Small machine shops and assembly cells load castings, fixtures and gearboxes by hand or wait for the overhead crane. They need a floor-mounted assist jib crane: one person holds a handle just above the hook, the machine carries the weight and follows the hand, and the load can be set down precisely behind a machine's upright or between two machines. It is sold from a catalogue to shops with no crane specialist, so a local fitter must be able to install and service it.

The arm must stay where it is left, loaded or empty. The load must stay up if power fails. An emergency stop to EN ISO 13850 must be within reach of the handle. Grippers of the buyer's choice plug in at the handle. The crane works indoors at 5 to 40 °C, in dust, damp air and oil mist.

| Need | Target or limit |
|---|---|
| Load | 80 kg at any reach; proof load 125 % |
| Reach from column centre | at least 2.3 m out, and in to 1.2 m |
| Turning about the column | all round, without an end |
| Lift | at least 1.4 m, from 150 mm above the floor or lower |
| Lifting speed, full load | at least 20 m/min |
| Push to swing the arm | at most 40 N |
| Arm swung into its end of travel | withstands 290 N m |
| Duty | 100 full lifts and lowerings an hour |
| Ceiling | 2.9 m |
| Foot | within 450 mm square, M16 anchors in concrete |
| Mass | at most 260 kg |
| Supply | single-phase 220 V, 50 Hz, 850 W |
| Gripper supply | 24 V, 0.5 A, M12 A-coded socket |
| Volume | 100 a year |
| Works cost | about €6,000 |

# The design

## What the load does to the crane

80 kg is 785 N, and the proof load 981 N. I set the reach at 2565 mm, so the load tilts the column with 785 × 2.565 = 2.0 kN m. I estimate 0.9 kN m more for the arm's own weight: 2.9 kN m in work and 3.4 at proof. The arm turns without end, so the column and its foot must take it from any side.

## Two links instead of a beam and trolley

A single beam with a trolley is simpler, but it can't reach round an upright. A 35 kg hoist at its end would also add 35 × 9.81 × 2.565 = 880 N m of tilt, and the operator would push that mass about.

I use two links, 1400 and 1165 mm long, with the hoist behind the column and a rope along the arm. The elbow folds 135° each way, which brings the hook to 1005 mm from the column's centre. Both links are swung by hand. Two more servo axes would strain the €6,000, and 40 N of push makes them unnecessary.

## Column and inner link

The column is 219 × 6 mm S355 pipe. As it bends under the 80 kg, the hook sinks by at most 2.0 kN m × 2.24 m × 2.565 m / 4.79 MN m² = 2.4 mm. A 10 mm wall would add about 43 kg to an estimated 225, and break the 260 kg limit. The foot is a 380 mm square plate, 20 mm thick, with four gussets. If one anchor took the whole proof moment about the pipe's edge, it would pull 3.4 kN m / 0.265 m = 13 kN.

With the elbow at a right angle, the proof load twists the inner link by 981 × 1.165 = 1.14 kN m. An open section of the same 5 mm wall would see about 360 MPa in shear. The closed 80 × 120 × 5 tube sees 13.

The link needs a brace. Above the link, at the same 33°, it would reach 2388 + 537 = 2925 mm and hit the ceiling. It therefore goes underneath, down to a post and a roller collar.

## Carrying the tilt at the slew

Two bearings inside the 165 mm high head could stand about 120 mm apart, and each would take 2.9 / 0.12 = 24 kN. Instead, one sealed spherical roller bearing carries the arm at the top, and two steel rollers press on a turned track 653 mm lower. The force drops to 2.9 / 0.653 = 4.4 kN. The bearing aligns itself, so a pin slightly out of square forces nothing. Eccentric sleeves on the rollers level the arm.

The rollers stand 42° to each side of the link. I estimate that the tilt swings 36° off the link in work and 40° at proof, so both stay pressed in work. At proof 2° is too little on an estimate, and must be worked out from weighed pieces.

## Getting the rope past the elbow

A rope round one wheel centred on the elbow would pull on a constant 40 mm lever: 785 × 0.040 = 31 N m, unfolding the arm. I use two sheaves on a swivelling head, 92 mm apart, and the rope runs on the one inside the fold. The lever becomes 40 − 46 cos(half the fold): 7.5 mm at a right angle and 22 mm at the stop, or 6 and 18 N m.

The elbow's axis also leans 0.6° toward the column, so the load folds the arm by 785 × 1.165 × sin 0.6° = 9.6 N m at a right angle and 6.8 at the stop. About 11 N m remains at worst.

At the hoist's limit and full fold the rope pushes the head with 2 × 1.9 × sin 67.5° = 3.5 kN. The C45 post bends to 3500 × 81 / 2651 = 107 MPa at the foot of its 30 mm stalk, 81 mm below the rope. Its 25 mm journal sees 91, roughly doubled by a 0.8 mm fillet, against a yield of about 305.

## Staying where it is left

Slew and elbow each have a dry friction ring pressed on a 58 mm sleeve by disc springs. At 1.55 kN and a friction of 0.35 it holds 0.35 × 1550 × 0.029 = 16 N m; bearings and seals add about 4. At the slew, a column 0.2° out of plumb asks 2900 × sin 0.2° = 10 N m.

The elbow turns on two opposed 30208 taper bearings. Its moment of about 1.1 kN m over roughly 100 mm gives 11 kN on each. A 16 mm pin in an arc groove stops it. At 290 N m the pin takes 290 / 0.0545 = 5.3 kN, 5.5 mm from its plate, and bends to 74 MPa.

## Sizing the lift

The load and the 33 N handle ask (785 + 33) × 0.0525 = 43 N m at the 105 mm drum, and 53 at proof. A 400 W servo of about 1.3 N m would give 1.3 × 40 × 0.94 = 49 N m through 40:1, too little for proof. The 750 W motor gives 2.4 × 40 × 0.94 = 90. Its nominal power and the 100 W control supply add up to 850 W.

At 3000 rpm the rope runs at 75 × π × 0.105 = 24.7 m/min. A 25:1 reducer would be faster, but the 3.2 N m motor brake would then hold only 80 N m, under twice the load. At 40:1 it holds 128. The drive is limited to 100 N m, or 1.9 kN in the rope, just inside the 200 kg load cell's rating.

The 5 mm rope bends over 16 diameters or more at every sheave. About three turns stay on the drum at the lowest hook, and a close guard keeps slack turns in their grooves.

## A handle that feels only the hand

The load hangs through a steel rod, a load cell and a swivel, never through the shells. The grip slides 5 mm each way between springs, and a magnet reports its position, so the weight can't disturb the command. The rod, plug, sleeve and stem are 42CrMo4.

## Leads that turn with the arm

Mains rises inside the column and the hollow pivot pin to a slip ring, so slewing has no end. The signal lead runs inside the links, hangs in a loop under the elbow, and reaches the handle as a nineteen-turn coil round the rope. A second slip ring lets the handle turn beneath it.

## Processes for a hundred a year

Plates are laser or plasma cut, tubes sawn, and both welded in fixtures. Head and elbow housing are bored before they join the long link, while they fit the mill. The hoist body is sand-cast A356: a pattern is affordable at this volume and a die is not. It is drawn with at least 1° of draft and with machining stock. The handle shells are printed in PETG, which needs no moulds. Sheaves are turned from cast nylon, with seats 0.4 mm tight because damp opens them.

The ABS hoist covers are moulded. Their tools pay back only over several years.

## Assembly and service

Anchor and plumb the column, lower the inner arm on its pin, fit retainer and rollers, then level. Add the outer arm, the bench-built hoist and the handle; then reeve the rope, and close the hoist's covers last. The slew's friction ring lifts out with the arm in place. The rope's fork unpins with the handle shut.

## Check against the brief

- Load, 80 kg: met in the column, which bends to 3400 / 208 = 16 MPa at proof, and in the link's 13 in shear, against 355 and 205 for S355. Brace, collar, fork and the bending of both links have still to be worked out; welds and 125 % proof to be tested.
- Reach: met, 2565 mm out and 1005 mm in.
- Endless turning: met.
- Lift: met, 1600 mm from about 45 mm above the floor.
- Speed: met, 24.7 m/min.
- Push: about (20 + 11) / 1.165 = 27 N at the elbow; to be tested.
- End of travel, 290 N m: met at the stop pin, as 74 MPa is under a tenth of a hardened pin's yield; welds to be tested.
- Duty: lowering gives 818 × 1.6 × 100 / 3600 = 36 W to a 100 W resistor; motor heating to be tested.
- Ceiling: met, 2562 mm. Foot: met in size, 380 mm; the M16 anchors' depth for 13 kN in the buyer's concrete must be worked out.
- Mass: estimated 225 kg; to be weighed.
- Supply: met at 3000 rpm; lifting 80 kg takes 818 × 0.41 = 0.34 kW and the control supply 0.1, which leaves 0.41 for losses. At the top speed of 4500 rpm only 0.24 is left, so the input must be measured there or the speed capped. Gripper supply: met in current, as couplings and slip ring carry 2 A; the voltage at the socket is to be tested.
- Arm staying put: to be tested. Load held without power: met; the motor brake can hold three times the load.
- Emergency stop: in reach, on the handle itself; two channels; to be tested to EN ISO 13850.
- Dust, damp and oil mist: not met, as the covers' open vents and the rope's slot let all three in to the hoist's mains electrics. Before release these must be closed off from all three, still shed their heat at 40 °C, and be tested so; the model doesn't yet close them off. Installation and service by a local fitter: to be tested.
- Cost: not costed; the parts list must be priced against the €6,000 before release. Hand-swung links, the sand casting and printed shells serve it; the cover moulds work against it.

Weak points:

- Leading the empty hook takes 20 / 1.165 = 17 N against a 33 N handle, so the rope leans by some 27° and the hook swings back when let go. This stays open: the arm needs a push bar, or brakes that ease when it is empty.
- Half a millimetre of brake wear costs a seventh of the spring force. Some 17 N m remain against the 11 asked, and the friction screw restores the rest.
- A snagged hook at full fold can carry the tilt past one roller. The arm then rolls slightly, until the head's skirt lands on the pin's flange 0.6 mm away. Whether both withstand that blow is still to be worked out.
- The guide head's bearing has little reserve at the hoist's limit: an estimated 5.2 kN on a ball row good for about 7.6.

design.py (build123d, millimetres) builds the pieces and their assembly, and ends with product, the parts list, where each made piece names the folder of its shop programs. Its other words: bodies: what moves as one, the first standing still; joins: how the copies of a body hold; joints: a tree, each at 0 in the pose drawn; holds_by: the pair that keeps a setting, or hand, or load; stops: copies that meet at the end of a range; couples: gears, screws, belts and cables; springs: their two ends; cables: drawn only; order: each copy with the way it comes from, and how far; show: about six seconds of the product at work; stands: false if it is held, hung or bolted down; mounted: what a wall, door or bench holds; slack: loose by nature, but captive; carries: the load of its use; yearly: how many are made in a year; spec: the ratings, loads, sizes and flows of such a product; drives: what moves each axis; tools: tool points with their payload; unit: two parts of one bought reducer or screw. Part 1 of 4:

FILE: design.py
"""Intelligent assist jib crane, 80 kg: column, two folding links, servo rope hoist and inline sensing handle."""
import functools
import math

from build123d import *


# ---------------------------------------------------------------- axes and pose
SLEW, ELBOW, HANDLE_TURN, HOOK_TURN = 200, -66, 43, 95
INNER_REACH, OUTER_REACH = 1400, 1165
FOLD = 135  # each way from straight
LIFT_UP, LIFT_DOWN = 660, 940
ROPE_D, ROPE_Z = 5, 2505
PAYLOAD = 80
CHAMFER = 0.5
SNUG, TIGHT = 0.01, 0.03  # interference of ball bearing rings (k5, N7), and of roller bearing rings

# ---------------------------------------------------------------- column
BASE, BASE_T, BASE_R, BASE_VENT = 380, 20, 25, 100
ANCHOR_AT, ANCHOR_HOLE, ANCHOR_LENGTH = 155, 18, 62  # M16 anchors on a 310 circle, drawn from the floor up
ANCHOR_CAP = (22, 14, 2)  # pushed over the thread's end: across, high, crown
JACK_AT = (-100, -145)  # M16 levelling screws
COLUMN_D, COLUMN_WALL, COLUMN_TOP, PLATE_T = 219, 6, 2240, 12
COLUMN_R = COLUMN_D / 2
GUSSET_HIGH, GUSSET_WIDE, GUSSET_LAND = 410, 120, 12
TRACK_Z, TRACK_WIDE, TRACK_BORE, TRACK_SPIGOT = 1622, 78, 195, (204, 8)  # a turned ring between two lengths of pipe, as the lathe won't take the whole column
COLUMN_LENGTH, UPPER_COLUMN_LENGTH = TRACK_Z - BASE_T, COLUMN_TOP - PLATE_T - TRACK_Z - TRACK_WIDE
INLET_Z = 90  # mains gland at the back
SWITCH_Z, SWITCH_FACE, SWITCH_HOLE = 860, 133, 48
EARTH_BELOW, EARTH_TURN, EARTH_WAY = 31, 8, 36  # two earth screws under the isolator, and the earth cores' hole over it
GROMMET_HOLE = 12
BOX, BOX_T, BOX_EAR, BOX_WINDOW, BOX_SCREWS = 104, 3, 48.5, (62, 72), 39
BOX_SIDE = SWITCH_FACE - math.sqrt(COLUMN_R**2 - (BOX / 2 - BOX_T) ** 2)
LID_T, ISOLATOR_HOLE, ISOLATOR_SCREWS, LID_STUD = 2, 45, 26, (-9, 29.5)

# ---------------------------------------------------------------- slew joint
# The arm hangs on one self-aligning bearing and leans on two collar rollers, so a pin that stands out of square forces nothing.
# The tilting moment points at most 36 degrees off the inner link with 80 kg, and 40 at proof load: always between the rollers.
# A snagged hook or an emergency stop at full fold may swing it past one; the head's skirt then lands on the pin's flange and stops the roll.
HUB_D, HEAD_Z, HEAD_HIGH = 133, 2243, 165
HUB_R = HUB_D / 2
SLEW_BEARING, SLEW_BEARING_Z = (50, 90, 28), 2300  # BS2-2210-2RS, sealed and greased for life
SLEW_SLEEVE, HEAD_RELIEF = 35, (80, 2)  # the dry brake runs on this sleeve, above the bearing; the relief clears the bearing's seal
RETAINER_Z = SLEW_BEARING_Z + SLEW_BEARING[2] + SLEW_SLEEVE
PIN_FLANGE, PIN_CIRCLE, PIN_SPIGOT, PIN_BORE = 96, 39, 40, 20
ROLL_PLAY = 0.6  # the skirt runs this far clear of the pin's flange
HEAD_SKIRT = (PIN_FLANGE + 2 * ROLL_PLAY, 21)
RETAINER_D, RETAINER_T, RETAINER_CIRCLE, RETAINER_FLAT = 58, 6, 18, 8
CAP_T, CAP_CIRCLE, CAP_HOLE = 12, 56, 24
CAP_Z = HEAD_Z + HEAD_HIGH
SLIP_D, SLIP_HIGH, SLIP_FLANGE, SLIP_CIRCLE = 66, 52, 96, 41
SLIP_OUTLET = (45, 52, 34)  # bearing, reach and height of its gland: the lead leaves under the rope and to one side of it
HEAD_EARTH_Z, ROTOR_PLAY = 2392, 1  # the slip ring's rotor floats in the retainer while the head aligns
SLEW_BRAKE_Z, PAD_ROOM = 2346, 70  # the bore round the pad, in head and housing alike
BRAKE_Z, BRAKE_R, BRAKE_THREAD, BRAKE_TIP, BRAKE_LONG, BRAKE_FLATS, BRAKE_FLAT_LONG = 2322, 29, 20, 8, 55, 17, 10
PAD_D, PAD_LONG, PAD_PLAY, PAD_FLOOR, PAD_POCKET = 68, 32, 0.3, 2.5, 14.25  # 1.55 kN at a friction of 0.35 holds 16 N m at under 3 MPa, the bearings and seals 4 more
PLUNGER, BRAKE_SPRINGS = (14, 20), (7.2, 14, 26.9)  # the springs are 30.4 long when free, so 0.5 mm of wear costs a seventh of their force
BRAKE_POCKET = PAD_FLOOR + PLUNGER[1] + BRAKE_SPRINGS[2] - BRAKE_TIP
COLLAR_Z, COLLAR_GAP, COLLAR_CLEAR = 1611, 66, 118
COLLAR_OUTLINE = [(74, 83), (97, 112, 4), (132, 110, 10), (170, 60, 10)]  # half of it, from inside the column's clearance
COLLAR_TOP = COLLAR_Z + 2 * PLATE_T + COLLAR_GAP
RIB_Y, RIB_T, RIB_FROM, RIB_TO = 33, 10, 116, 164
ROLLER_D, ROLLER_LONG, ROLLER_ANGLE = 62, 52, 42
ROLLER_BEARING, ECCENTRIC, SLEEVE_HEAD, SLEEVE_FLATS = (25, 47, 12), 1.5, 12, 27  # 6005; the head is as high as a spanner's jaw
ROLLER_SHIM = (13, 28, 1.8)  # peeled to fill the welded gap
ROLLER_AT = COLUMN_R + ROLLER_D / 2

# ---------------------------------------------------------------- inner link (tubes: wide, high, wall, corner)
LINK, LINK_TOP = (80, 120, 5, 10), 2388
LINK_Z, LINK_UNDER = LINK_TOP - LINK[1] / 2, LINK_TOP - LINK[1]
LINK_START = 53  # it butts on flats of its own width
LINK_JOINT = 105  # head and housing are bored with a stub welded on, while they fit the mill; the butt welds are ground flush
LINK_INLET, LINK_OUTLET, REST_X = 150, 912, 1005
POST, POST_X = (50, 80, 4, 8), 140
BRACE, BRACE_ANGLE, BRACE_TOE, BRACE_OUTLET = (80, 100, 4, 8), 33, 992, 66
BRACE_RUN = BRACE_TOE - BRACE[1] / 2 / math.sin(math.radians(BRACE_ANGLE)) - POST_X - POST[0] / 2
BRACE_LONG = BRACE_RUN / math.cos(math.radians(BRACE_ANGLE))
BRACE_GLAND = BRACE_LONG + BRACE[1] / 2 / math.tan(math.radians(BRACE_ANGLE)) - BRACE_OUTLET
MOUNT_X, MOUNT_Z, MOUNT_SIZE, MOUNT_BOLTS = -78, 2340, (168, 136), (64, 45)
SADDLE_WIDE, SADDLE_T, SADDLE_APART, SADDLE_LONG = 80, 10, 100, 22
SPACER, STRAP = (45, 40, 150), (30, 4)

# ---------------------------------------------------------------- elbow and outer link
ELBOW_LEAN = 0.6  # top toward the column; sawn on the stub, and trimmed with the collar's eccentrics
FORK_Z, FORK_T, FORK_GAP, FORK_PLAY = 2237, 15, 140, 2
FORK_WIDE, FORK_STRAIGHT, FORK_LONG, FORK_END, FORK_CABLE = 130, 305, 368, 66, 155
FORK_TOP = FORK_Z + 2 * FORK_T + FORK_GAP
HOUSING_Z, HOUSING_HIGH = FORK_Z + FORK_T + FORK_PLAY, FORK_GAP - 2 * FORK_PLAY
TAPER, CUP_WIDE, CONE_WIDE, CUP_DEEP = (40, 80, 19.75), 16, 18, 30  # 30208
ELBOW_SEAL, BRAKE_SEAL, BRAKE_SEAL_DEEP = (55, 85, 8), (50, 72, 8), 41  # each bearing lies between two lip seals, so the pad stays dry
ELBOW_SHIM = (40.1, 50, 0.9)  # the pack is chosen from 0.5 to 1.9 by the measured end play, for 0.03 of preload; it lies bare when the upper cone is lifted out of its cup
CONE_DEEP = CUP_DEEP - TAPER[2]
SLEEVE_LONG = HOUSING_HIGH - 2 * (CONE_DEEP + CONE_WIDE) - ELBOW_SHIM[2]
SHAFT_NECK, SHAFT_THREAD, SHAFT_PROUD, NUT_D, NUT_HIGH, NUT_FLATS, NUT_FLAT_LONG = 30, 24, 3, 40, 26, 36, 14
STOP_AT, STOP_PIN, STOP_GROOVE, STOP_DEEP = 54.5, (16, 24), 17, 9
STOP_ARC = FOLD - math.degrees((STOP_GROOVE - STOP_PIN[0]) / 2 / STOP_AT)
BOOM, BOOM_FROM, BOOM_TO, END_T = (50, 100, 4, 6), 250, 1052, 4
BOOM_Z = FORK_TOP - FORK_T - BOOM[1] / 2
DOUBLER, DOUBLER_TO, DOUBLER_MITRE = (50, 40, 3, 5), 762, 55
DOUBLER_Z = FORK_Z + FORK_T + DOUBLER[1] / 2
SHEAVE_PITCH, SHEAVE_D, SHEAVE_WIDE, SHEAVE_BEARING = 90, 100, 22, (17, 40, 12)  # 6203, clearance C4
SHEAVE_TIGHT = 0.4  # on the diameter: the nylon still grips the outer ring when it is damp and warm
SHEAVE_ROOT, SHEAVE_FLANK = 2.7, 22.5
SHEAVE_X, SHEAVE_Z = OUTER_REACH - SHEAVE_PITCH / 2, ROPE_Z - SHEAVE_PITCH / 2
CHEEK_T, KEEPER_AT, KEEPER_D = 6, (40.5, 40.5), 10
EYE_PLATE, EYE_D, EYE_BORE, EYE_LONG, EYE_Z = 26, 14, 8, 22, SHEAVE_Z - 50
EYE_CLIP = (12, 23, 1.3)  # DIN 6799
CHEEK_OUTLINE = [(-140, -162, 3), (-62, -162, 5), (70, -32, 10), (70, 58, 5), (-38, 58, 8), (-140, -76, 3)]  # about the sheave
GUIDE_FOOT, GUIDE_CIRCLE, GUIDE_STALK, GUIDE_HUB = 88, 36, 30, 68
GUIDE_FOOT_T, GUIDE_CONE, GUIDE_BLEND, JOURNAL_FILLET = 11, (56, 17), 5, 0.8  # the foot rises as a cone to the stalk
GUIDE_PITCH, GUIDE_D, GUIDE_WIDE, GUIDE_APART = 80, 90, 20, 46  # 16 rope diameters; the rims pass within 2 mm and shut the rope in
GUIDE_WING, GUIDE_RISE = (12, 14), 13  # end radius and thickness of the hub's wings; from them up to the rope
AXLE_FOOT, AXLE_TOP = 23, SHEAVE_BEARING[2] / 2 + 0.1  # the bolt tightens on the axle, and its washer only keeps the bearing on
GUIDE_BEARING, GUIDE_ROOF, GUIDE_WASHER = (25, 52, 20.6), 6, (9, 28, 3)  # 3205
GUIDE_COVER, GUIDE_COVER_SCREWS, GUIDE_NIP = (46, GUIDE_HUB, 2), 30, 0.1  # the bearing stands proud of the hub, so the cover ring clamps it
GUIDE_Z = ROPE_Z - GUIDE_RISE
GUIDE_SEAT = GUIDE_Z - GUIDE_ROOF - GUIDE_BEARING[2]
GUIDE_PINS = [(0, GUIDE_APART), (0, -GUIDE_APART)]
NYLON_D, NYLON_HIGH, NYLON_SEAT, NYLON_WASHER = 88, 24, 14, (5.3, 15, 1.2)

# ---------------------------------------------------------------- hoist: x forward, y along the drum, z up, about the middle of its body
HOIST_DEEP, HOIST_HIGH, HOIST_Z = 270, 286, 2393
FRONT = HOIST_DEEP / 2
HOIST_X = MOUNT_X - PLATE_T - SPACER[0] - FRONT
FRONT_BEVEL, REAR_BEVEL, HOIST_CORNER = 22, 55, 25
BODY_HALF, SPIGOT_LONG, SPIGOT_IN, BODY_WALL, FRONT_EXTRA = 85, 12, 5.8, 14, 6
WEB_FROM, WEB_TO, PARTING, DRAFT, POCKET_DRAFT, STOCK = 40, 53.5, 46, 1, 1.5, 2
WEB_WINDOW, WEB_WINDOW_D = (-92, -40), 36
COVER_IN, COVER_WALL, NEAR_COVER, FAR_COVER, FAR_TAPER = 2.5, 3, 262, 207, 20
COVER_LIP, COVER_STEP = (5, 2), (40, 2)  # the lip round the rim: high, thick; the step near the closed end: from that end, deep
COVER_KNEE, RECESS_X, RECESS_FROM = 62, -40, SPIGOT_LONG + 4  # the rear draws in from so far before the closed end; the sunk panels' rear edge, and their start
ROOM_BLEND, ROOM_END, ROOM_BEVEL = 0.8, 2, 4.5  # inside the covers: a blend's run along each wall, the radius at the closed end, the least bevel beside a panel
RIDGE_LAND, RIDGE_FLANK, RIDGE_LEAST = 2, 2, 0.2  # inside the ridge behind each panel: the least top, flank and height
COVER_SCREW_BACK, COVER_SCREW_Z, RIM_SCREW_Z, RECESS_DEEP, COVER_SEAT = 72, 72, 50, 8, 121.6
VENTS, VENT_PITCH, VENT_SIZE = 9, 14, (70, 5)
DRAIN_AT, DRAIN_D = (-62, 140), 6
NOSE_R, NOSE_PROUD, NOSE_TAIL, NOSE_SCREWS, ROPE_SLOT, SLOT_THROUGH = 57, 19, 70, (24, -32), (64, 20), 32
ROPE_UP = ROPE_Z - HOIST_Z
MAINS_GLAND, SIGNAL_GLAND = (71, 100), (-70, 50)
LOOP_X, LOOP_Y = -64, (27, 75)
DRUM_PITCH_D, DRUM_LEAD, DRUM_FROM, DRUM_TO, DRUM_BORE = 105, 6, -37, 38, 20
GROOVE_DEEP, GROOVE_R, GROOVE_FLANK = 2, 2.7, 30  # DIN 15061
TAIL_BEND, TAIL_ANGLE, TAIL_SLOT = 20, 60, (6, 4.2)  # the rope's end bends into a slot in the drum's face; the clamp squeezes it by 0.8
ROPE_CLAMP, CLAMP_CORNER, CLAMP_SCREWS = (30, 40, 5), 8, (7.5, 12)
WOUND_ANGLE = 6 * 360 - TAIL_ANGLE  # three turns stay on at the lowest hook
CLAMP_AT = TAIL_BEND + (DRUM_PITCH_D / 2 - TAIL_BEND) * math.cos(math.radians(TAIL_ANGLE))
DRUM_HUB, DRUM_HUB_TO = 30, 47.7  # 0.3 short of the reducer's collar
DRUM_UP, DRUM_D = ROPE_UP - DRUM_PITCH_D / 2, DRUM_PITCH_D - ROPE_D + 2 * GROOVE_DEEP
KEY_WIDE, KEY_LONG, KEYWAY_TO = 6, 28, 12.8  # DIN 6885
RATIO, MOTOR_TORQUE, MOTOR_TOP_RPM, EFFICIENCY, TORQUE_LIMIT = 40, 2.4, 4500, 0.94, 100  # the load asks 43 N m, the brake holds 128; 25 m/min at rated speed, 37 at most
REDUCER_Y, REDUCER_D, REDUCER_LONG, REDUCER_PILOT, REDUCER_CIRCLE, REDUCER_SHAFT = 52, 80, 112, 60, 35, 40
MOTOR_FLANGE, MOTOR_LONG, MOTOR_PILOT, MOTOR_CIRCLE, MOTOR_SHAFT = 80, 136, 70, 45, (19, 35)  # 750 W servo flange
MOTOR_Y = REDUCER_Y + REDUCER_LONG
STAY_D, STAY_AT, STAY_SINK = 16, 67, 2
STAYS = [(STAY_AT, DRUM_UP), (-STAY_AT, DRUM_UP), (0, DRUM_UP - STAY_AT)]
BEARER_Y, BEARER_X, BEARER_Z, DRUM_BEARING = -45, (-78, 108), (-95, 100), (17, 35, 10)  # 6003
BEARER_BACK = BEARER_Y - PLATE_T
GUARD_BORE, GUARD_D, GUARD_FLOAT = 111.5, 118, 0.5  # it passes the laid rope by 0.75 and the lands by 3.75, so no turn can cross another
GUARD_LIP, GUARD_FLANGE, GUARD_NOTCH = (108, 6.5), (125, 6), 16.4  # the lip is the drum's flange at the anchor end, as the web is at the other
GUARD_SILL, GUARD_WINDOW, GUARD_DOOR = 47, (-5, 19), 8  # over the sill: the rope's window, from so far forward and to so far along the drum, and the clamp's way in
GUARD_FROM, GUARD_TO = BEARER_Y + GUARD_FLOAT, WEB_FROM - GUARD_FLOAT
STUB_END, STUB_D, STUB_FLAT, STUB_FLAT_LONG = -88, 10, 4, 24
LIMIT_D, LIMIT_LONG, LIMIT_EARS = 50, 66, 36
# The slack lever's roller stands 50 from the drum. To rise the 8 degrees at which the switch lets go it must kink the rope by 7 mm:
# that takes 0.25 N m against the empty handle's 33 N and 0.07 against a slack rope, and its spring gives 0.12.
SLACK_AT, SLACK_SCREWS, SLACK_PIVOT, SLACK_ARM, SLACK_ROLLER, SLACK_LEAD = (100, 62), 12, 26, 50, (8, 56), (62, 12)
RAIL_AT, RAIL, RAIL_SCREWS, EARTH_AT = (-20, -62), (35, 7.5, 64), 25, (48, -30)  # EN 60715 rail
BREAKER_Z, BREAKER_POLES, RELAY_Z, RELAY_SIZE = -76, 8, -45, (99, 22.5, 114)
BREAKER_TERMINALS = BEARER_BACK - RAIL[1] - 45
LOCK_WASHER, LUG_T, LUG_LONG, LUG_BARREL = (5.3, 10, 0.6), 0.8, 16, 4.6
CHASSIS_X, CHASSIS_T, CHASSIS_HALF, CHASSIS_FOOT, CHASSIS_PAST, CHASSIS_BOLT_X = 104, 2, 93, 30, 15, 85
NEAR_BOLTS, FAR_BOLTS, FAR_NOTCH = (-80, 0, 80), (-80, -30, 20), (40, 32)
PANEL_X, CLINCH_HOLE = CHASSIS_X - CHASSIS_T, 5.4
DRIVE_AT, DRIVE_SIZE, DRIVE_EARS = (170, -41), (150, 150, 50), 81
RESISTOR_AT, RESISTOR_SIZE, RESISTOR_EARS = (170, 34), (20, 120, 40), 67
SUPPLY_AT, SUPPLY_SIZE, SUPPLY_SCREWS = (-140, -44), (30, 129, 97), 16.5
MAIN_AT, MAIN_SIZE, MAIN_HOLES, STANDOFF, BOARD_T = (-162, 50), (120, 76), (55, 33), 10, 1.6
MAIN_PLUGS = {"supply": (-43, -29), "brake": (-32, -29), "drive": (-8, -29), "limits": (22, -29), "slack": (41, -29), "handle": (32, 29), "safety": (-3, 29)}

# ---------------------------------------------------------------- handle: its front is -y, heights from the floor
SHELL_Z, LOWER_HIGH, BAND_HIGH, UPPER_HIGH, NECK_HIGH = 1305, 19, 51, 51, 71
BAND_Z = SHELL_Z + LOWER_HIGH
UPPER_Z = BAND_Z + BAND_HIGH
NECK_Z = UPPER_Z + UPPER_HIGH
SEAT_Z, SKIRT_Z = 1517, NECK_Z + NECK_HIGH + 1.5
BAND_PLAN, BAND_ROOM, BAND_MOUTH = (60, 78, 60, 42), (52, 67, 52, 28), (48, 64, 50, 32)  # half width, front, back, corner
FLOOR_T, ROOF_T, LIP, LIP_PLAY = 6, 5, 4, 0.3
TIE_AT, TIE_D, NECK_SEAT, NECK_BORE, LEAD_AT, LEAD_HOLE = 19, 8, 12, 37, 30, 12
NECK_D, SEAT_D, SEAT_T = (78, 68), 112, 5
SKIRT_D, SEAT_HUB, SOCKET_AT, SOCKET_TURN = (62, 67), (18, 14), 22, 180  # the coil's seat stays with the rope while the handle turns under it
RING_Z, RING_SIZE, RING_COLLAR, RING_OUTLET, RING_LEAD = 1471, (35, 26), (20, 7), (10, 14), 5  # the handle's slip ring; its outlet's width and height
STOP_Z, STOP_FACE, SOCKET_FACE, PANEL_T = 25, 62, 50, 4
PANEL_BOSS, NUT_POCKET, KEY_POCKET = 32, 26, 21  # the pockets take 18 and 14 mm sockets
KEY_AT, KEY_FACE, PANEL_Z, DISPLAY_FACE, DISPLAY_SCREWS = 29, 73, 27, 75, 15
EYE_AT, MAGNET_AT, MAGNET_TOP, MAGNET_THREAD = 34, 22, 1322, 12
HANDLE_BOARD_Z, HANDLE_HOLES = 1330, [(39, -36), (-39, -36), (39, 16), (-39, 16)]
HANDLE_BOARD = [(49, 22), (29, 22), (29, -25), (12, -25), (12, -16), (-12, -16), (-12, -25), (-29, -25), (-29, 22), (-49, 22), (-49, -46), (-32, -64), (32, -64), (49, -46)]
HANDLE_PLUGS = {"coil": (43, -4), "stop": (34, 4), "cell": (-34, -8), "socket": (-43, -22), "eye": (-43, 3), "key 1": (24, -45), "key 2": (-24, -45), "display": (0, -53)}
GRIP_Z, GRIP_LONG, GRIP_D, GRIP_FLARE, GRIP_FOOT, GRIP_TRAVEL = 1163, 137, 38, 60, 72, 5
SPRING_D, SPRING_WIRE, SPRING_FITTED, SPRING_COILS, SPRING_BORE = 23, 1.5, 30, 5, 24  # 9 N at full travel
UPPER_FREE, LOWER_FREE = 42, 44.5  # the lower spring also carries the grip's weight
ROD_D, ROD_COLLAR, ROD_TAIL, ROD_FLATS = 18, 6, 24, 21
RELIEF, LOCK_AT = 10, 5.5  # a set screw stands in the relief of the clevis's and of the swivel's thread, at whatever angle it comes tight
CLEVIS_TOP, CLEVIS_LONG, CLEVIS_D, CLEVIS_NECK, CLEVIS_SLOT, CLEVIS_FLATS = GRIP_Z - GRIP_TRAVEL, 66, 32, 26, 9, 26
CLEVIS_PIN, SLOT_DEEP = 54, 27  # from the top
# ISO 2341 B pins: diameter, length, head's diameter and height, split pin's hole and its distance from the end. At the drive's limit they are bent to 65 and 85 MPa.
HOOK_PIN, TERMINAL_PIN = (10, 35, 18, 4, 3.2, 5), (8, 24, 14, 3, 2, 3.5)
HOOK_PIN_Z = CLEVIS_TOP - CLEVIS_PIN
HOOK_Z = HOOK_PIN_Z - 54
# The load cell stands square between two cheeks of the shell. The rod and the swivel are round, so each is screwed tight into it at any angle, on a pair of wedge-lock washers.
CELL_UP, CELL_SIZE, CELL_STUD, CELL_CHEEK, WEDGE_WASHER = 17, (51, 19, 76), 20, (3, 7), (13, 19.5, 2)
CELL_Z, ROD_SEAT = SHELL_Z + CELL_UP, CELL_UP - WEDGE_WASHER[2]
SWIVEL_D, SWIVEL_THREAD, PLUG_COLLAR, PLUG_THREAD, SWIVEL_LONG, SWIVEL_FLATS, SLEEVE_FLAT_LONG = 34, 27, 8, 30, 60, 30, 10
PLUG_RELIEF_D, ROD_RELIEF_D = SWIVEL_THREAD - 2.4, 13.2
THRUST, BUTTON = (10, 24, 9), 8  # 51100
SWIVEL_Z = CELL_Z + CELL_SIZE[2] + WEDGE_WASHER[2] + PLUG_COLLAR
THRUST_UP = PLUG_THREAD + 0.3 + BUTTON
THRUST_Z = SWIVEL_Z + THRUST_UP
STEM_THREAD, STEM_RELIEF, STEM_EYE_D, CROSS_PIN_UP = (10, 15), (7.7, 3), 20, 8  # the eye is screwed on the stem until the cross pin's holes line up
STEM_CROSS_HOLE = 3.8  # the pin is tight in the eye only, and passes the stem at the nearest half turn
STEM_EYE_Z = SEAT_Z + SEAT_HUB[1] + 1 + STEM_RELIEF[1]
FORK_PIN_Z, TANG, TERMINAL, TERMINAL_TOP = 1570, (8, 11, 10), (18, 17.5, 30), 1624  # the eye's tang: thickness, below and above the pin; the rope's fork
SOCKET_PROUD, PLUG_LONG, PLUG_ELBOW = 13, 32, (18, 28)  # M12 couplings, IEC 61076-2-101, at both ends of the coil
COIL_R, SIGNAL_D = 51, 7
COIL_PITCHES = (20, 20, 20, 22, 27, 36, 42, 44, 44, 42, 42, 44, 52, 59, 68, 92, 96, 53, 64)  # from the handle up

# ---------------------------------------------------------------- frames
UP, DOWN, XP, XN, YP, YN = (0, 0, 1), (0, 0, -1), (1, 0, 0), (-1, 0, 0), (0, 1, 0), (0, -1, 0)
ON_BASE = (Align.CENTER, Align.CENTER, Align.MIN)
FLOOR = Location()
ARM = Rot(0, 0, SLEW)
HOUSING = ARM * Pos(INNER_REACH - LINK_START, 0, LINK_UNDER) * Rot(0, -ELBOW_LEAN, 0) * Pos(LINK_START, 0, -LINK_UNDER)
FORE = HOUSING * Rot(0, 0, ELBOW)
HOIST = ARM * Pos(HOIST_X, 0, HOIST_Z)
FALL = (FORE * Pos(OUTER_REACH, 0, EYE_Z)).position
HAND = Pos(FALL.X, FALL.Y) * Rot(0, 0, HANDLE_TURN)
BRACE_FRAME = ARM * Pos(POST_X + POST[0] / 2, 0, LINK_UNDER - BRACE_RUN * math.tan(math.radians(BRACE_ANGLE))) * Rot(0, -BRACE_ANGLE, 0)


def facing(x, y, z, way=UP, along=None):
    """A place whose own z points that way, and its own x along."""
    return Location(Plane((x, y, z), x_dir=along or (YP if way[0] else XP), z_dir=way))


def circle_of(radius, count, start=0):
    return [(radius * math.cos(a), radius * math.sin(a)) for a in (math.radians(start + 360 * k / count) for k in range(count))]


def corners(x, y):
    return [(x, y), (-x, y), (-x, -y), (x, -y)]


def quarter_turns(x, y):
    return [(x, y), (-y, x), (-x, -y), (y, -x)]


def outline(points, plane=Plane.XY):
    """A sketch through (u, v) or (u, v, corner radius); a negative radius is a chamfer."""
    with BuildSketch() as flat:
        Polygon(*[p[:2] for p in points], align=None)
        for u, v, size in (p for p in points if len(p) > 2):
            corner = flat.vertices().sort_by_distance((u, v, 0))[0]
            fillet(corner, size) if size > 0 else chamfer(corner, -size)
    face = flat.sketch.face()
    return plane * (face if face.normal_at().Z > 0 else -face)


def lathed(*points):
    """The half section of a round piece about z: (radius, z) or (radius, z, edge)."""
    return outline(points, Plane.XZ)


def tube_section(size, plane):
    wide, high, wall, corner = size
    with BuildSketch(plane) as section:
        RectangleRounded(wide, high, corner)
        RectangleRounded(wide - 2 * wall, high - 2 * wall, corner - wall, mode=Mode.SUBTRACT)
    return section.sketch


def bores(places, d, deep, thread=0, point=True):
    """Holes that go down the -z of each place. With thread, M d is cut that deep and the core drill goes on; point: a blind hole ends in the drill's cone."""
    core = TAP_DRILL[d] if thread else d
    wall = [(d / 2, 2), (d / 2, -thread), (core / 2, -thread)] if thread else [(d / 2, 2)]
    tool = Solid.revolve(lathed((0, 2), *wall, (core / 2, -deep), (0, -deep - point * core / 2 / math.tan(math.radians(59)))), 360, Axis.Z)
    return [place * tool for place in places]


def rims(plate):
    """The outer edges of both faces of a plate."""
    return [edge for face in plate.faces().filter_by(Plane.XY) for edge in face.outer_wire().edges()]


def on_top(points, z):
    return [Pos(x, y, z) for x, y in points]


TAP_DRILL = {3: 2.5, 4: 3.3, 5: 4.2, 6: 5, 8: 6.8, 10: 8.5, 12: 10.2, 16: 14}
EDGE = -CHAMFER


# ================================================================ column
def make_base_plate():
    with BuildPart() as plate:
        with BuildSketch():
            RectangleRounded(BASE, BASE, BASE_R)
            Circle(BASE_VENT / 2, mode=Mode.SUBTRACT)
            with Locations(quarter_turns(ANCHOR_AT, 0)):
                Circle(ANCHOR_HOLE / 2, mode=Mode.SUBTRACT)
            with Locations(quarter_turns(*JACK_AT)):
                Circle(16 / 2, mode=Mode.SUBTRACT)
        extrude(amount=BASE_T)
        chamfer(rims(plate), CHAMFER)
    return plate.part


def make_gusset():
    land = GUSSET_LAND
    with BuildPart() as gusset:
        extrude(outline([(0, 0, -land), (GUSSET_WIDE, 0), (GUSSET_WIDE, land), (land, GUSSET_HIGH), (0, GUSSET_HIGH)]), PLATE_T)
        chamfer(rims(gusset), CHAMFER)
    return gusset.part


def pipe(long):
    return ring(COLUMN_D - 2 * COLUMN_WALL, COLUMN_D, long)


COLUMN_EARTHS = [Rot(0, 0, side * EARTH_TURN) * facing(0, -COLUMN_R, SWITCH_Z - EARTH_BELOW, YN, (side, 0, 0)) for side in (1, -1)]


def make_column():
    with BuildPart() as column:
        add(pipe(COLUMN_LENGTH))
        add(bores([facing(0, -COLUMN_R, SWITCH_Z - BASE_T, YN)], SWITCH_HOLE, 15), mode=Mode.SUBTRACT)
        add(bores([facing(0, -COLUMN_R, SWITCH_Z - BASE_T + EARTH_WAY, YN)], GROMMET_HOLE, 15), mode=Mode.SUBTRACT)
        add(bores([Pos(0, 0, -BASE_T) * place for place in COLUMN_EARTHS], 5, 15), mode=Mode.SUBTRACT)
        add(bores([facing(0, COLUMN_R, INLET_Z - BASE_T, YP)], 16, 15), mode=Mode.SUBTRACT)
    return column.part


def make_upper_column():
    return pipe(UPPER_COLUMN_LENGTH)


def make_column_cap():
    with BuildPart() as cap:
        with BuildSketch():
            Circle(COLUMN_R)
            Circle(PIN_SPIGOT / 2 + 0.15, mode=Mode.SUBTRACT)
            with Locations(circle_of(PIN_CIRCLE, 6)):
                Circle(8 / 2, mode=Mode.SUBTRACT)
        extrude(amount=PLATE_T)
    return cap.part


def make_track_band():
    """Its spigots back the welds and are loose in any pipe; the welding jig centres the cap on the track within 0.2."""
    spigot, long = TRACK_SPIGOT[0] / 2, TRACK_SPIGOT[1]
    half = [(TRACK_BORE / 2, -long), (spigot, -long, -1), (spigot, 0), (COLUMN_R, 0, -2)]
    with BuildPart() as band:
        revolve(lathed(*half, *[(r, TRACK_WIDE - z, *edge) for r, z, *edge in half[::-1]]), Axis.Z)
    return band.part


def make_switch_box():
    """Its face lies on z = 0; the four flanges fold up to the column, whose axis runs along y."""
    half, t = BOX / 2, BOX_T
    channel = [(-half, BOX_SIDE), (-half, 0, 2 * t), (half, 0, 2 * t), (half, BOX_SIDE), (half - t, BOX_SIDE), (half - t, t, t), (t - half, t, t), (t - half, BOX_SIDE)]
    with BuildPart() as box:
        for plane in (Plane.XZ, Plane.YZ):
            extrude(outline(channel, plane), half - 2 * t, both=True)
        with BuildSketch(Plane.XY.offset(2 * t)):
            with PolarLocations(half - t / 2, 4):
                Rectangle(t, 2 * BOX_EAR)
        extrude(amount=BOX_SIDE - 2 * t)
        with Locations((0, 0, SWITCH_FACE)):
            Cylinder(COLUMN_R, 2 * BOX, rotation=(90, 0, 0), mode=Mode.SUBTRACT)
        with BuildSketch():
            RectangleRounded(*BOX_WINDOW, 8)
            with Locations(corners(BOX_SCREWS, BOX_SCREWS)):
                Circle(CLINCH_HOLE / 2)
        extrude(amount=t, mode=Mode.SUBTRACT)
    return box.part


def make_switch_lid():
    with BuildPart() as lid:
        with BuildSketch():
            RectangleRounded(BOX - 2, BOX - 2, 4)
            Circle(ISOLATOR_HOLE / 2, mode=Mode.SUBTRACT)
            with Locations(corners(BOX_SCREWS, BOX_SCREWS) + corners(ISOLATOR_SCREWS, ISOLATOR_SCREWS)):
                Circle(4.5 / 2, mode=Mode.SUBTRACT)
            with Locations(LID_STUD):  # earth stud
                Circle(5 / 2, mode=Mode.SUBTRACT)
        extrude(amount=LID_T)
    return lid.part


# ================================================================ slew joint
PIN_SHOULDER = SLEW_BEARING_Z - COLUMN_TOP
PIN_TOP = RETAINER_Z - COLUMN_TOP - 0.5
HEAD_SHOULDER = SLEW_BEARING_Z + SLEW_BEARING[2] - HEAD_Z
HEAD_CLIP = SLEW_BEARING_Z - HEAD_Z


def make_pivot_pin():
    """Hollow for the mains lead"""
    bore, seat, flange, spigot, land = PIN_BORE / 2, SLEW_BEARING[0] / 2, PIN_FLANGE / 2, PIN_SPIGOT / 2, PIN_SHOULDER + SLEW_BEARING[2]
    with BuildPart() as pin:
        revolve(lathed((bore, -8), (spigot, -8, -1), (spigot, 0), (flange, 0, EDGE), (flange, PLATE_T, EDGE), (BRAKE_R, PLATE_T, 3), (BRAKE_R, PIN_SHOULDER, EDGE),
                       (seat, PIN_SHOULDER), (seat, land), (seat - 0.03, land + 1), (seat - 0.03, PIN_TOP, -1), (bore, PIN_TOP)), Axis.Z)
        add(bores(on_top(circle_of(PIN_CIRCLE, 6), PLATE_T), 9, 15), mode=Mode.SUBTRACT)
        add(bores(on_top(circle_of(RETAINER_CIRCLE, 3, 60), PIN_TOP), 6, 16, thread=13), mode=Mode.SUBTRACT)
    return pin.part


def make_slew_sleeve():
    """Clamped on the bearing's inner ring by the retainer; the friction pad runs on it and lifts out upward"""
    return ring(SLEW_BEARING[0], 2 * BRAKE_R, SLEW_SLEEVE, inner=(EDGE,), outer=(-1,))


def make_bearing_retainer():
    """Its D-hole holds the slip ring's rotor"""
    with BuildPart() as retainer:
        with BuildSketch():
            Circle(RETAINER_D / 2)
            with BuildSketch(mode=Mode.SUBTRACT):
                Circle(PIN_BORE / 2)
                split(bisect_by=Plane.YZ.offset(RETAINER_FLAT), keep=Keep.BOTTOM)
            with Locations(circle_of(RETAINER_CIRCLE, 3, 60)):
                Circle(6.6 / 2, mode=Mode.SUBTRACT)
        extrude(amount=RETAINER_T)
    return retainer.part


def make_slew_head():
    skirt, seat, clip = HEAD_SKIRT[0] / 2, (SLEW_BEARING[1] - TIGHT) / 2, 93.5 / 2  # groove for DIN 472 90 x 3
    room, relief, lead = PAD_ROOM / 2, HEAD_RELIEF[0] / 2, HEAD_CLIP - 10
    with BuildPart() as head:
        revolve(lathed((skirt, 0, EDGE), (HUB_R, 0, -1), (HUB_R, HEAD_HIGH, EDGE), (room, HEAD_HIGH, EDGE), (room, HEAD_SHOULDER + HEAD_RELIEF[1]), (relief, HEAD_SHOULDER + HEAD_RELIEF[1]),
                       (relief, HEAD_SHOULDER), (seat, HEAD_SHOULDER), (seat, HEAD_CLIP), (clip, HEAD_CLIP), (clip, HEAD_CLIP - 3.15), (seat, HEAD_CLIP - 3.15),
                       (seat, lead, -1), (seat + 2, lead), (seat + 2, HEAD_SKIRT[1], EDGE), (skirt, HEAD_SKIRT[1])), Axis.Z)
        with Locations((LINK_START, 0, LINK_UNDER - HEAD_Z)):
            Box(HUB_R, HUB_D, LINK[1] + 0.3, align=(Align.MIN, Align.CENTER, Align.MIN), mode=Mode.SUBTRACT)
        add(bores(on_top(circle_of(CAP_CIRCLE, 4, 45), HEAD_HIGH), 6, 15, thread=12), mode=Mode.SUBTRACT)
        add(bores([facing(0, -HUB_R, SLEW_BRAKE_Z - HEAD_Z, YN)], BRAKE_THREAD, 36, point=False), mode=Mode.SUBTRACT)  # friction screw
        add(bores([facing(0, -HUB_R, HEAD_EARTH_Z - HEAD_Z, YN)], 5, 14, thread=11), mode=Mode.SUBTRACT)
    return head.part


def make_head_cap():
    spigot = PAD_ROOM / 2 - 0.05
    with BuildPart() as cap:
        revolve(lathed((CAP_HOLE / 2, -4), (spigot, -4, EDGE), (spigot, 0), (HUB_R, 0, EDGE), (HUB_R, CAP_T, -2), (CAP_HOLE / 2, CAP_T)), Axis.Z)
        with Locations(on_top(circle_of(CAP_CIRCLE, 4, 45), CAP_T)):
            CounterSinkHole(6.6 / 2, 13.5 / 2, counter_sink_angle=90)
        add(bores(on_top(circle_of(SLIP_CIRCLE + 4, 4), CAP_T), 5, 18), mode=Mode.SUBTRACT)
    return cap.part


def make_friction_pad():
    """A loose ring on the shaft, so it can't seat askew; the plunger stands in its pocket, presses it on and keeps it from turning"""
    with BuildPart() as pad:
        add(Pos(0, 0, -PAD_LONG / 2) * ring(2 * BRAKE_R + PAD_PLAY, PAD_D, PAD_LONG, inner=(-1,), outer=(EDGE,)))
        add(bores([facing(PAD_D / 2, 0, 0, XP)], PAD_POCKET, (PAD_D - PAD_PLAY) / 2 - BRAKE_R - PAD_FLOOR, point=False), mode=Mode.SUBTRACT)
    return pad.part


def make_friction_screw():
    """From its tip; it holds the plunger and its springs."""
    r, bore = BRAKE_THREAD / 2, PAD_POCKET / 2
    with BuildPart() as holder:
        revolve(lathed((bore, 0, EDGE), (r, 0, -1), (r, BRAKE_LONG, -1), (0, BRAKE_LONG), (0, BRAKE_POCKET), (bore, BRAKE_POCKET)), Axis.Z)
        with Locations([(0, side * (BRAKE_FLATS / 2 + 5), BRAKE_LONG - BRAKE_FLAT_LONG) for side in (1, -1)]):
            Box(BRAKE_THREAD, 10, BRAKE_FLAT_LONG, align=ON_BASE, mode=Mode.SUBTRACT)
    return holder.part


ROLLERS = [Rot(0, 0, side * ROLLER_ANGLE) * Pos(ROLLER_AT, 0, 0) * Rot(0, 0, side * 90) for side in (1, -1)]
ROLLER_BOLTS = [tuple((place * Pos(ECCENTRIC, 0, 0)).position)[:2] for place in ROLLERS]


def collar_plate(hole):
    with BuildPart() as plate:
        extrude(outline([(x, -y, *rest) for x, y, *rest in COLLAR_OUTLINE] + COLLAR_OUTLINE[::-1]), PLATE_T)
        Cylinder(COLLAR_CLEAR, 3 * PLATE_T, mode=Mode.SUBTRACT)
        add(bores(on_top(ROLLER_BOLTS, PLATE_T), hole, 15), mode=Mode.SUBTRACT)
    return plate.part


def make_collar_top():
    return collar_plate(12.2)


def make_collar_bottom():
    return collar_plate(12)


def make_collar_rib():
    with BuildPart() as rib:
        Box(RIB_TO - RIB_FROM, COLLAR_GAP, RIB_T, align=Align.MIN)
    return rib.part


def make_collar_roller():
    seat, wide, r, top = (ROLLER_BEARING[1] - SNUG) / 2, ROLLER_BEARING[2], ROLLER_D / 2, ROLLER_LONG
    with BuildPart() as roller:
        revolve(lathed((seat, 0, EDGE), (r, 0, -1), (r, top, -1), (seat, top, EDGE), (seat, top - wide, 0.5), (seat - 2.5, top - wide), (seat - 2.5, wide), (seat, wide, 0.5)), Axis.Z)
    return roller.part


def make_eccentric_sleeve():
    """Turning it levels the arm"""
    seat, top = (ROLLER_BEARING[0] - 0.02) / 2, COLLAR_GAP - ROLLER_SHIM[2]
    with BuildPart() as sleeve:
        revolve(lathed((0, 0), (15.5, 0, EDGE), (15.5, SLEEVE_HEAD), (seat, SLEEVE_HEAD), (seat, top, EDGE), (0, top)), Axis.Z)
        Box(SLEEVE_FLATS, 40, COLLAR_GAP, align=ON_BASE, mode=Mode.INTERSECT)
        add(bores([Pos(ECCENTRIC, 0, top)], 12.2, top + 1), mode=Mode.SUBTRACT)
    return sleeve.part


def make_roller_spacer():
    """Between the inner rings"""
    return ring(ROLLER_BEARING[0] + 0.1, 30, ROLLER_LONG - 2 * ROLLER_BEARING[2], outer=(EDGE,))


# ================================================================ inner link
def make_inner_link():
    top = LINK[1] / 2
    with BuildPart() as link:
        extrude(tube_section(LINK, Plane.YZ.offset(LINK_JOINT)), INNER_REACH - 2 * LINK_JOINT)
        add(bores([Pos(LINK_INLET, 0, top)], GROMMET_HOLE, 8) + bores([Pos(REST_X, 0, top)], 5, 8), mode=Mode.SUBTRACT)
        add(bores([facing(LINK_OUTLET, 0, -top, DOWN)], 25, 8), mode=Mode.SUBTRACT)  # cable way into the brace
        add(bores([facing(POST_X, 0, -top, DOWN)], 8, 8), mode=Mode.SUBTRACT)  # vents the post
    return link.part


def make_link_stub():
    with BuildPart() as stub:
        extrude(tube_section(LINK, Plane.YZ), LINK_JOINT - LINK_START)
    return stub.part


ELBOW_STUB_LONG = LINK_JOINT - LINK_START - LINK[1] / 2 * math.tan(math.radians(ELBOW_LEAN))


def make_elbow_stub():
    """Its bevelled end leans the elbow's housing"""
    lean = math.radians(ELBOW_LEAN)
    with BuildPart() as stub:
        extrude(tube_section(LINK, Plane.YZ), LINK_JOINT)
        split(bisect_by=Plane((ELBOW_STUB_LONG, 0, 0), z_dir=(-math.cos(lean), 0, -math.sin(lean))))
    return stub.part


def make_post():
    with BuildPart() as post:
        extrude(tube_section(POST, Plane.XY), LINK_UNDER - COLLAR_TOP)
    return post.part


def make_brace():
    foot, head = math.radians(BRACE_ANGLE), math.radians(90 - BRACE_ANGLE)
    with BuildPart() as brace:
        extrude(tube_section(BRACE, Plane.YZ.offset(-100)), BRACE_LONG + 200)
        split(bisect_by=Plane((0, 0, 0), z_dir=(math.cos(foot), 0, -math.sin(foot))))
        split(bisect_by=Plane((BRACE_LONG, 0, 0), z_dir=(-math.cos(head), 0, -math.sin(head))))
        add(bores([facing(BRACE_GLAND, 0, -BRACE[1] / 2, DOWN)], 16, 6), mode=Mode.SUBTRACT)
    return brace.part


def make_hoist_saddle():
    with BuildPart() as saddle:
        with BuildSketch():
            with Locations((MOUNT_X, 0)):
                Rectangle(SADDLE_LONG, SADDLE_WIDE, align=(Align.MIN, Align.CENTER))
            Circle(HUB_R, mode=Mode.SUBTRACT)
        extrude(amount=SADDLE_T)
    return saddle.part


def make_hoist_plate():
    with BuildPart() as plate:
        with BuildSketch():
            RectangleRounded(*MOUNT_SIZE, 6)
            with Locations(corners(*MOUNT_BOLTS)):
                Circle(13.5 / 2, mode=Mode.SUBTRACT)
        extrude(amount=PLATE_T)
    return plate.part


def make_hoist_spacer():
    with BuildPart() as spacer:
        Box(*SPACER)
        add(bores([facing(SPACER[0] / 2, 0, z, XP) for z in (MOUNT_BOLTS[1], -MOUNT_BOLTS[1])], 13.5, SPACER[0] + 1), mode=Mode.SUBTRACT)
        add(bores([facing(0, 0, -SPACER[2] / 2, DOWN)], 6, 15, thread=12), mode=Mode.SUBTRACT)
    return spacer.part


def make_spacer_strap():
    """Joins the two spacers underneath."""
    with BuildPart() as strap:
        with BuildSketch():
            RectangleRounded(STRAP[0], MOUNT_SIZE[0], 3)
            with GridLocations(0, 2 * MOUNT_BOLTS[0], 1, 2):
                Circle(6.6 / 2, mode=Mode.SUBTRACT)
        extrude(amount=STRAP[1])
    return strap.part


# ================================================================ elbow
SHAFT_SHOULDER = FORK_T + FORK_PLAY + HOUSING_HIGH - CONE_DEEP
SHAFT_TOP = FORK_TOP - FORK_Z + SHAFT_PROUD

def elbow_housing_section():
    seal, seat, inner, top = ELBOW_SEAL[1] / 2, (TAPER[1] - TIGHT) / 2, BRAKE_SEAL[1] / 2, HOUSING_HIGH
    half = [(PAD_ROOM / 2, BRAKE_SEAL_DEEP), (inner, BRAKE_SEAL_DEEP), (inner, CUP_DEEP, EDGE), (seat, CUP_DEEP), (seat, ELBOW_SEAL[2], EDGE), (seal, ELBOW_SEAL[2]), (seal, 0, EDGE), (HUB_R, 0, EDGE)]
    return lathed(*half, *[(r, top - z, *edge) for r, z, *edge in half[::-1]])


def make_elbow_housing():
    with BuildPart() as housing:
        revolve(elbow_housing_section(), Axis.Z)
        with Locations((-LINK_START, 0, LINK_UNDER - HOUSING_Z)):
            Box(HUB_R, HUB_D, HOUSING_HIGH, align=(Align.MAX, Align.CENTER, Align.MIN), mode=Mode.SUBTRACT)
        with BuildSketch(Plane.XY.offset(HOUSING_HIGH)):
            SlotArc(CenterArc((0, 0), STOP_AT, -STOP_ARC, 2 * STOP_ARC, mode=Mode.PRIVATE), STOP_GROOVE)
        extrude(amount=-STOP_DEEP, mode=Mode.SUBTRACT)
        add(bores([facing(HUB_R, 0, BRAKE_Z - HOUSING_Z, XP)], BRAKE_THREAD, 36, point=False), mode=Mode.SUBTRACT)
    return housing.part


def fork_plate(bore, tapped):
    half = FORK_WIDE / 2
    with BuildPart() as plate:
        with BuildSketch():
            add(outline([(0, -half), (FORK_STRAIGHT, -half, 30), (FORK_LONG, -FORK_END / 2, 8), (FORK_LONG, FORK_END / 2, 8), (FORK_STRAIGHT, half, 30), (0, half)]))
            Circle(half)
            Circle(bore / 2, mode=Mode.SUBTRACT)
            for d, points in tapped:
                with Locations(points):
                    Circle(d / 2, mode=Mode.SUBTRACT)
        extrude(amount=FORK_T)
        chamfer(rims(plate), CHAMFER)
        chamfer(plate.edges().filter_by(GeomType.CIRCLE).filter_by(lambda e: abs(e.radius - bore / 2) < 0.01 and e.is_closed).sort_by(Axis.Z)[-1], CHAMFER)
    return plate.part


def make_upper_fork():
    return fork_plate(ELBOW_SEAL[0], [(14.5, [(FORK_CABLE, 0)]), (STOP_PIN[0], [(STOP_AT, 0)]), (6, circle_of(GUIDE_CIRCLE, 4, 45))])


def make_lower_fork():
    return fork_plate(SHAFT_NECK, [(16, [(FORK_CABLE, 0)])])


def make_elbow_shaft():
    """From the underside of the lower fork plate"""
    head, seat, neck, thread = ELBOW_SEAL[0] / 2 - 0.02, TAPER[0] / 2, SHAFT_NECK / 2 - 0.02, SHAFT_THREAD / 2
    with BuildPart() as shaft:
        revolve(lathed((0, -NUT_HIGH + 1), (thread, -NUT_HIGH + 1, -1), (thread, -2), (thread - 1.2, -2), (thread - 1.2, 2), (neck, 2, EDGE), (neck, FORK_T + 1), (seat, FORK_T + 1, -1),
                       (seat, SHAFT_SHOULDER), (head, SHAFT_SHOULDER, -1), (head, SHAFT_TOP, EDGE), (0, SHAFT_TOP)), Axis.Z)
        add(bores(on_top(circle_of(17.5, 2), SHAFT_TOP), 6, 8), mode=Mode.SUBTRACT)  # for a pin spanner
    return shaft.part


def make_elbow_spacer():
    """Carries the lower seal's lip"""
    bore, r, top = TAPER[0] / 2 + 0.05, ELBOW_SEAL[0] / 2 - 0.02, FORK_PLAY + CONE_DEEP
    with BuildPart() as spacer:
        revolve(lathed((bore, 0), (r, 0), (r, top, -1), (bore, top, EDGE)), Axis.Z)
    return spacer.part


def make_brake_sleeve():
    """Clamped between the cones with the shim pack that sets their preload; the friction pad runs on its middle and a seal's lip on each end"""
    bore, end, step = TAPER[0] / 2 + 0.03, BRAKE_SEAL[0] / 2 - 0.02, BRAKE_SEAL_DEEP + 2 - CONE_DEEP - CONE_WIDE
    half = [(bore, 0, EDGE), (end, 0, -1), (end, step), (BRAKE_R, step, -1)]
    with BuildPart() as sleeve:
        revolve(lathed(*half, *[(r, SLEEVE_LONG - z, *edge) for r, z, *edge in half[::-1]]), Axis.Z)
    return sleeve.part


def make_elbow_nut():
    with BuildPart() as nut:
        revolve(lathed((SHAFT_THREAD / 2, -NUT_HIGH), (NUT_D / 2, -NUT_HIGH, -2), (NUT_D / 2, 0, EDGE), (SHAFT_THREAD / 2, 0)), Axis.Z)
        with Locations([(0, side * (NUT_FLATS / 2 + 5), -NUT_HIGH) for side in (1, -1)]):
            Box(NUT_D, 10, NUT_FLAT_LONG, align=ON_BASE, mode=Mode.SUBTRACT)
        add(bores([facing(NUT_D / 2, 0, -NUT_HIGH / 2, XP)], 5, 10), mode=Mode.SUBTRACT)
    return nut.part


# ================================================================ outer link
def make_outer_link():
    with BuildPart() as link:
        extrude(tube_section(BOOM, Plane.YZ), BOOM_TO - BOOM_FROM)
        add(bores([facing(100, 0, -BOOM[1] / 2, DOWN)], 6, 6), mode=Mode.SUBTRACT)  # vent
    return link.part


def make_doubler():
    mitre = math.radians(DOUBLER_MITRE)
    with BuildPart() as doubler:
        extrude(tube_section(DOUBLER, Plane.YZ), DOUBLER_TO - BOOM_FROM + 50)
        split(bisect_by=Plane((DOUBLER_TO - BOOM_FROM, 0, 0), z_dir=(-math.cos(mitre), 0, math.sin(mitre))))
        add(bores([Pos(100, 0, DOUBLER[1] / 2)], 6, 5), mode=Mode.SUBTRACT)  # vent
    return doubler.part


def end_plate(high, gland_at=None):
    with BuildPart() as plate:
        with BuildSketch():
            Rectangle(BOOM[0] - 2, high)
            if gland_at is not None:
                with Locations((0, gland_at)):
                    Circle(16 / 2, mode=Mode.SUBTRACT)
        extrude(amount=END_T)
    return plate.part


ROOT_GLAND = DOUBLER[1] / 2


def make_root_plate():
    return end_plate(FORK_GAP, ROOT_GLAND)


def make_tip_plate():
    return end_plate(BOOM[1] - 4, 0)


def make_doubler_plate():
    return end_plate(64)


def make_cheek():
    with BuildPart() as cheek:
        extrude(outline(CHEEK_OUTLINE), CHEEK_T)
        add(bores([Pos(0, 0, CHEEK_T)], SHEAVE_BEARING[0], 8) + bores([Pos(*KEEPER_AT, CHEEK_T)], 6.6, 8), mode=Mode.SUBTRACT)
    return cheek.part


def make_eye_plate():
    """Between the cheeks"""
    with BuildPart() as plate:
        with BuildSketch():
            Rectangle(EYE_PLATE, BOOM[0])
            Circle(EYE_D / 2, mode=Mode.SUBTRACT)
        extrude(amount=CHEEK_T)
    return plate.part


def make_rope_eye():
    """Keeps the fall in the sheave's groove; down from its collar."""
    bore, r, groove, under = EYE_BORE / 2, EYE_D / 2 - 0.05, EYE_CLIP[0] / 2, -CHEEK_T - 0.2
    with BuildPart() as eye:
        revolve(lathed((bore, -EYE_LONG, -1), (r, -EYE_LONG, -1), (r, under - 1.5), (groove, under - 1.5), (groove, under), (r, under),
                       (r, 0), (r + 2, 0), (r + 2, 2), (bore, 2, -1)), Axis.Z)
    return eye.part


def rope_sheave(pitch, outside, across):
    seat, wide, half, r = (SHEAVE_BEARING[1] - SHEAVE_TIGHT) / 2, SHEAVE_BEARING[2] / 2, across / 2, outside / 2
    clip, flank = 42.5 / 2, math.radians(SHEAVE_FLANK)  # groove for DIN 472 40 x 1.75
    apex = (pitch - ROPE_D) / 2 + SHEAVE_ROOT * (1 - 1 / math.sin(flank))
    mouth = (r - apex) * math.tan(flank)
    with BuildPart() as sheave:
        revolve(lathed((seat - 3, -half), (r, -half), (r, -mouth, 1), (apex, 0, SHEAVE_ROOT), (r, mouth, 1), (r, half, -1), (seat, half, EDGE),
                       (seat, wide + 1.85), (clip, wide + 1.85), (clip, wide), (seat, wide), (seat, -wide), (seat - 3, -wide)), Axis.Z)
    return sheave.part


def make_sheave():
    return rope_sheave(SHEAVE_PITCH, SHEAVE_D, SHEAVE_WIDE)


AXLE_GRIP = BOOM[0] + 2 * CHEEK_T


def make_sheave_axle():
    r = SHEAVE_BEARING[0] / 2 - 0.01
    with BuildPart() as axle:
        revolve(lathed((0, -3), (11, -3, -1), (11, 0), (r, 0), (r, AXLE_GRIP - 1, EDGE), (4.7, AXLE_GRIP - 1), (4.7, AXLE_GRIP + 2), (6, AXLE_GRIP + 2), (6, AXLE_GRIP + 20, -1), (0, AXLE_GRIP + 20)), Axis.Z)
    return axle.part


def make_keeper_sleeve():
    """Passes the sheave's rim by less than half a rope"""
    return ring(6.5, KEEPER_D, BOOM[0], outer=(EDGE,))


def make_sheave_spacer():
    """Faced to the gap between the cheeks"""
    bore, long = SHEAVE_BEARING[0] / 2 + 0.1, (BOOM[0] - SHEAVE_BEARING[2]) / 2
    with BuildPart() as spacer:
        revolve(lathed((bore, 0), (11.5, 0), (11.5, long, EDGE), (bore, long, EDGE)), Axis.Z)
    return spacer.part


# ================================================================ rope guide over the elbow
# The head swivels on its post and halves the elbow's angle; the rope runs on whichever sheave lies inside the fold.
# At the stop and the drive's limit the rope pushes it with 3.5 kN: 92 MPa in the journal, 110 in the stalk, and 5.2 kN on a ball row that bears 7.6.
def make_guide_post():
    foot, stalk, seat, pilot = GUIDE_FOOT / 2, GUIDE_STALK / 2, GUIDE_BEARING[0] / 2 - 0.01, ELBOW_SEAL[0] / 2 + 0.05
    shoulder, recess = GUIDE_SEAT - FORK_TOP, SHAFT_PROUD + 0.5
    top = shoulder + GUIDE_BEARING[2] - 0.5
    with BuildPart() as post:
        revolve(lathed((0, recess), (pilot, recess), (pilot, 0, EDGE), (foot, 0, EDGE), (foot, GUIDE_FOOT_T), (GUIDE_CONE[0] / 2, GUIDE_FOOT_T), (stalk, GUIDE_CONE[1], GUIDE_BLEND),
                       (stalk, shoulder), (seat, shoulder, JOURNAL_FILLET), (seat, top, EDGE), (0, top)), Axis.Z)
        with Locations(on_top(circle_of(GUIDE_CIRCLE, 4, 45), GUIDE_FOOT_T)):
            CounterSinkHole(6.6 / 2, 13.5 / 2, depth=GUIDE_FOOT_T + 1, counter_sink_angle=90)
        add(bores([Pos(0, 0, top)], 8, 13.5, thread=11), mode=Mode.SUBTRACT)
    return post.part


def guide_hub_section(flange):
    """From its bearing's under face; flange: the radius of its upper part."""
    r, seat, hole, wide = GUIDE_HUB / 2, (GUIDE_BEARING[1] - SNUG) / 2, GUIDE_WASHER[1] / 2 + 0.5, GUIDE_BEARING[2]
    top = wide + GUIDE_ROOF
    return lathed((seat, GUIDE_NIP, EDGE), (r, GUIDE_NIP), (r, top - GUIDE_WING[1]), (flange, top - GUIDE_WING[1]), (flange, top), (hole, top), (hole, wide + 1), (seat - 3, wide + 1),
                  (seat - 3, wide), (seat, wide))


GUIDE_COVER_HOLES = circle_of(GUIDE_COVER_SCREWS, 4, 45)


def make_guide_hub():
    top, waist, end = GUIDE_BEARING[2] + GUIDE_ROOF, GUIDE_HUB / 2 + 1, GUIDE_WING[0]
    taper = math.asin((waist - end) / GUIDE_APART)
    x, y = waist / math.cos(taper), waist / math.sin(taper)
    with BuildPart() as hub:
        revolve(guide_hub_section(y), Axis.Z)
        extrude(outline([(x, 0, waist), (0, y, end), (-x, 0, waist), (0, -y, end)]), top, both=True, mode=Mode.INTERSECT)
        add(bores(on_top(GUIDE_PINS, top), 10, GUIDE_WING[1] + 1), mode=Mode.SUBTRACT)
        add(bores([facing(u, v, GUIDE_NIP, DOWN) for u, v in GUIDE_COVER_HOLES], 4, 14, thread=12), mode=Mode.SUBTRACT)
    return hub.part


def make_guide_cover():
    with BuildPart() as cover:
        with BuildSketch():
            Circle(GUIDE_COVER[1] / 2)
            Circle(GUIDE_COVER[0] / 2, mode=Mode.SUBTRACT)
            with Locations(GUIDE_COVER_HOLES):
                Circle(4.5 / 2, mode=Mode.SUBTRACT)
        extrude(amount=GUIDE_COVER[2])
    return cover.part


def make_guide_axle():
    """From the middle of its bearing"""
    seat, half = SHEAVE_BEARING[0] / 2 - 0.01, SHEAVE_BEARING[2] / 2
    with BuildPart() as axle:
        revolve(lathed((10.5 / 2, -GUIDE_RISE), (AXLE_FOOT / 2, -GUIDE_RISE), (AXLE_FOOT / 2, -half, EDGE), (seat, -half), (seat, AXLE_TOP, EDGE), (10.5 / 2, AXLE_TOP)), Axis.Z)
    return axle.part


def make_guide_sheave():
    return rope_sheave(GUIDE_PITCH, GUIDE_D, GUIDE_WIDE)


def make_nylon_cap():
    r, well = NYLON_D / 2, (NYLON_WASHER[1] + 1) / 2
    with BuildPart() as cap:
        revolve(lathed((2.75, 0), (r, 0, -2), (r, NYLON_HIGH - 6, 8), (r - 16, NYLON_HIGH, 20), (well, NYLON_HIGH), (well, NYLON_SEAT), (2.75, NYLON_SEAT)), Axis.Z)
    return cap.part


# ================================================================ hoist
def across(y):
    """The plane across the hoist at y: u forward, v up."""
    return Plane.XZ.offset(-y)


def hoist_sizes(inset, front, rear, high):
    """Front, rear and top of the outline, its front and rear bevel, and its corner radius."""
    return FRONT - inset - front, inset + rear - FRONT, HOIST_HIGH / 2 - inset - high, FRONT_BEVEL - 0.586 * inset, REAR_BEVEL - 0.586 * inset, HOIST_CORNER - inset


def hoist_section(y, inset=0, front=0, rear=0, high=0):
    """The bevelled outline, inset all round, and drawn in further at the front, the rear, and top and bottom."""
    x1, x0, z, a, b, r = hoist_sizes(inset, front, rear, high)
    half = [(x1, z - a, r), (x1 - a, z, r), (x0 + b, z, r), (x0, z - b, r)]
    return outline(half + [(u, -v, r) for u, v, r in half[::-1]], across(y))
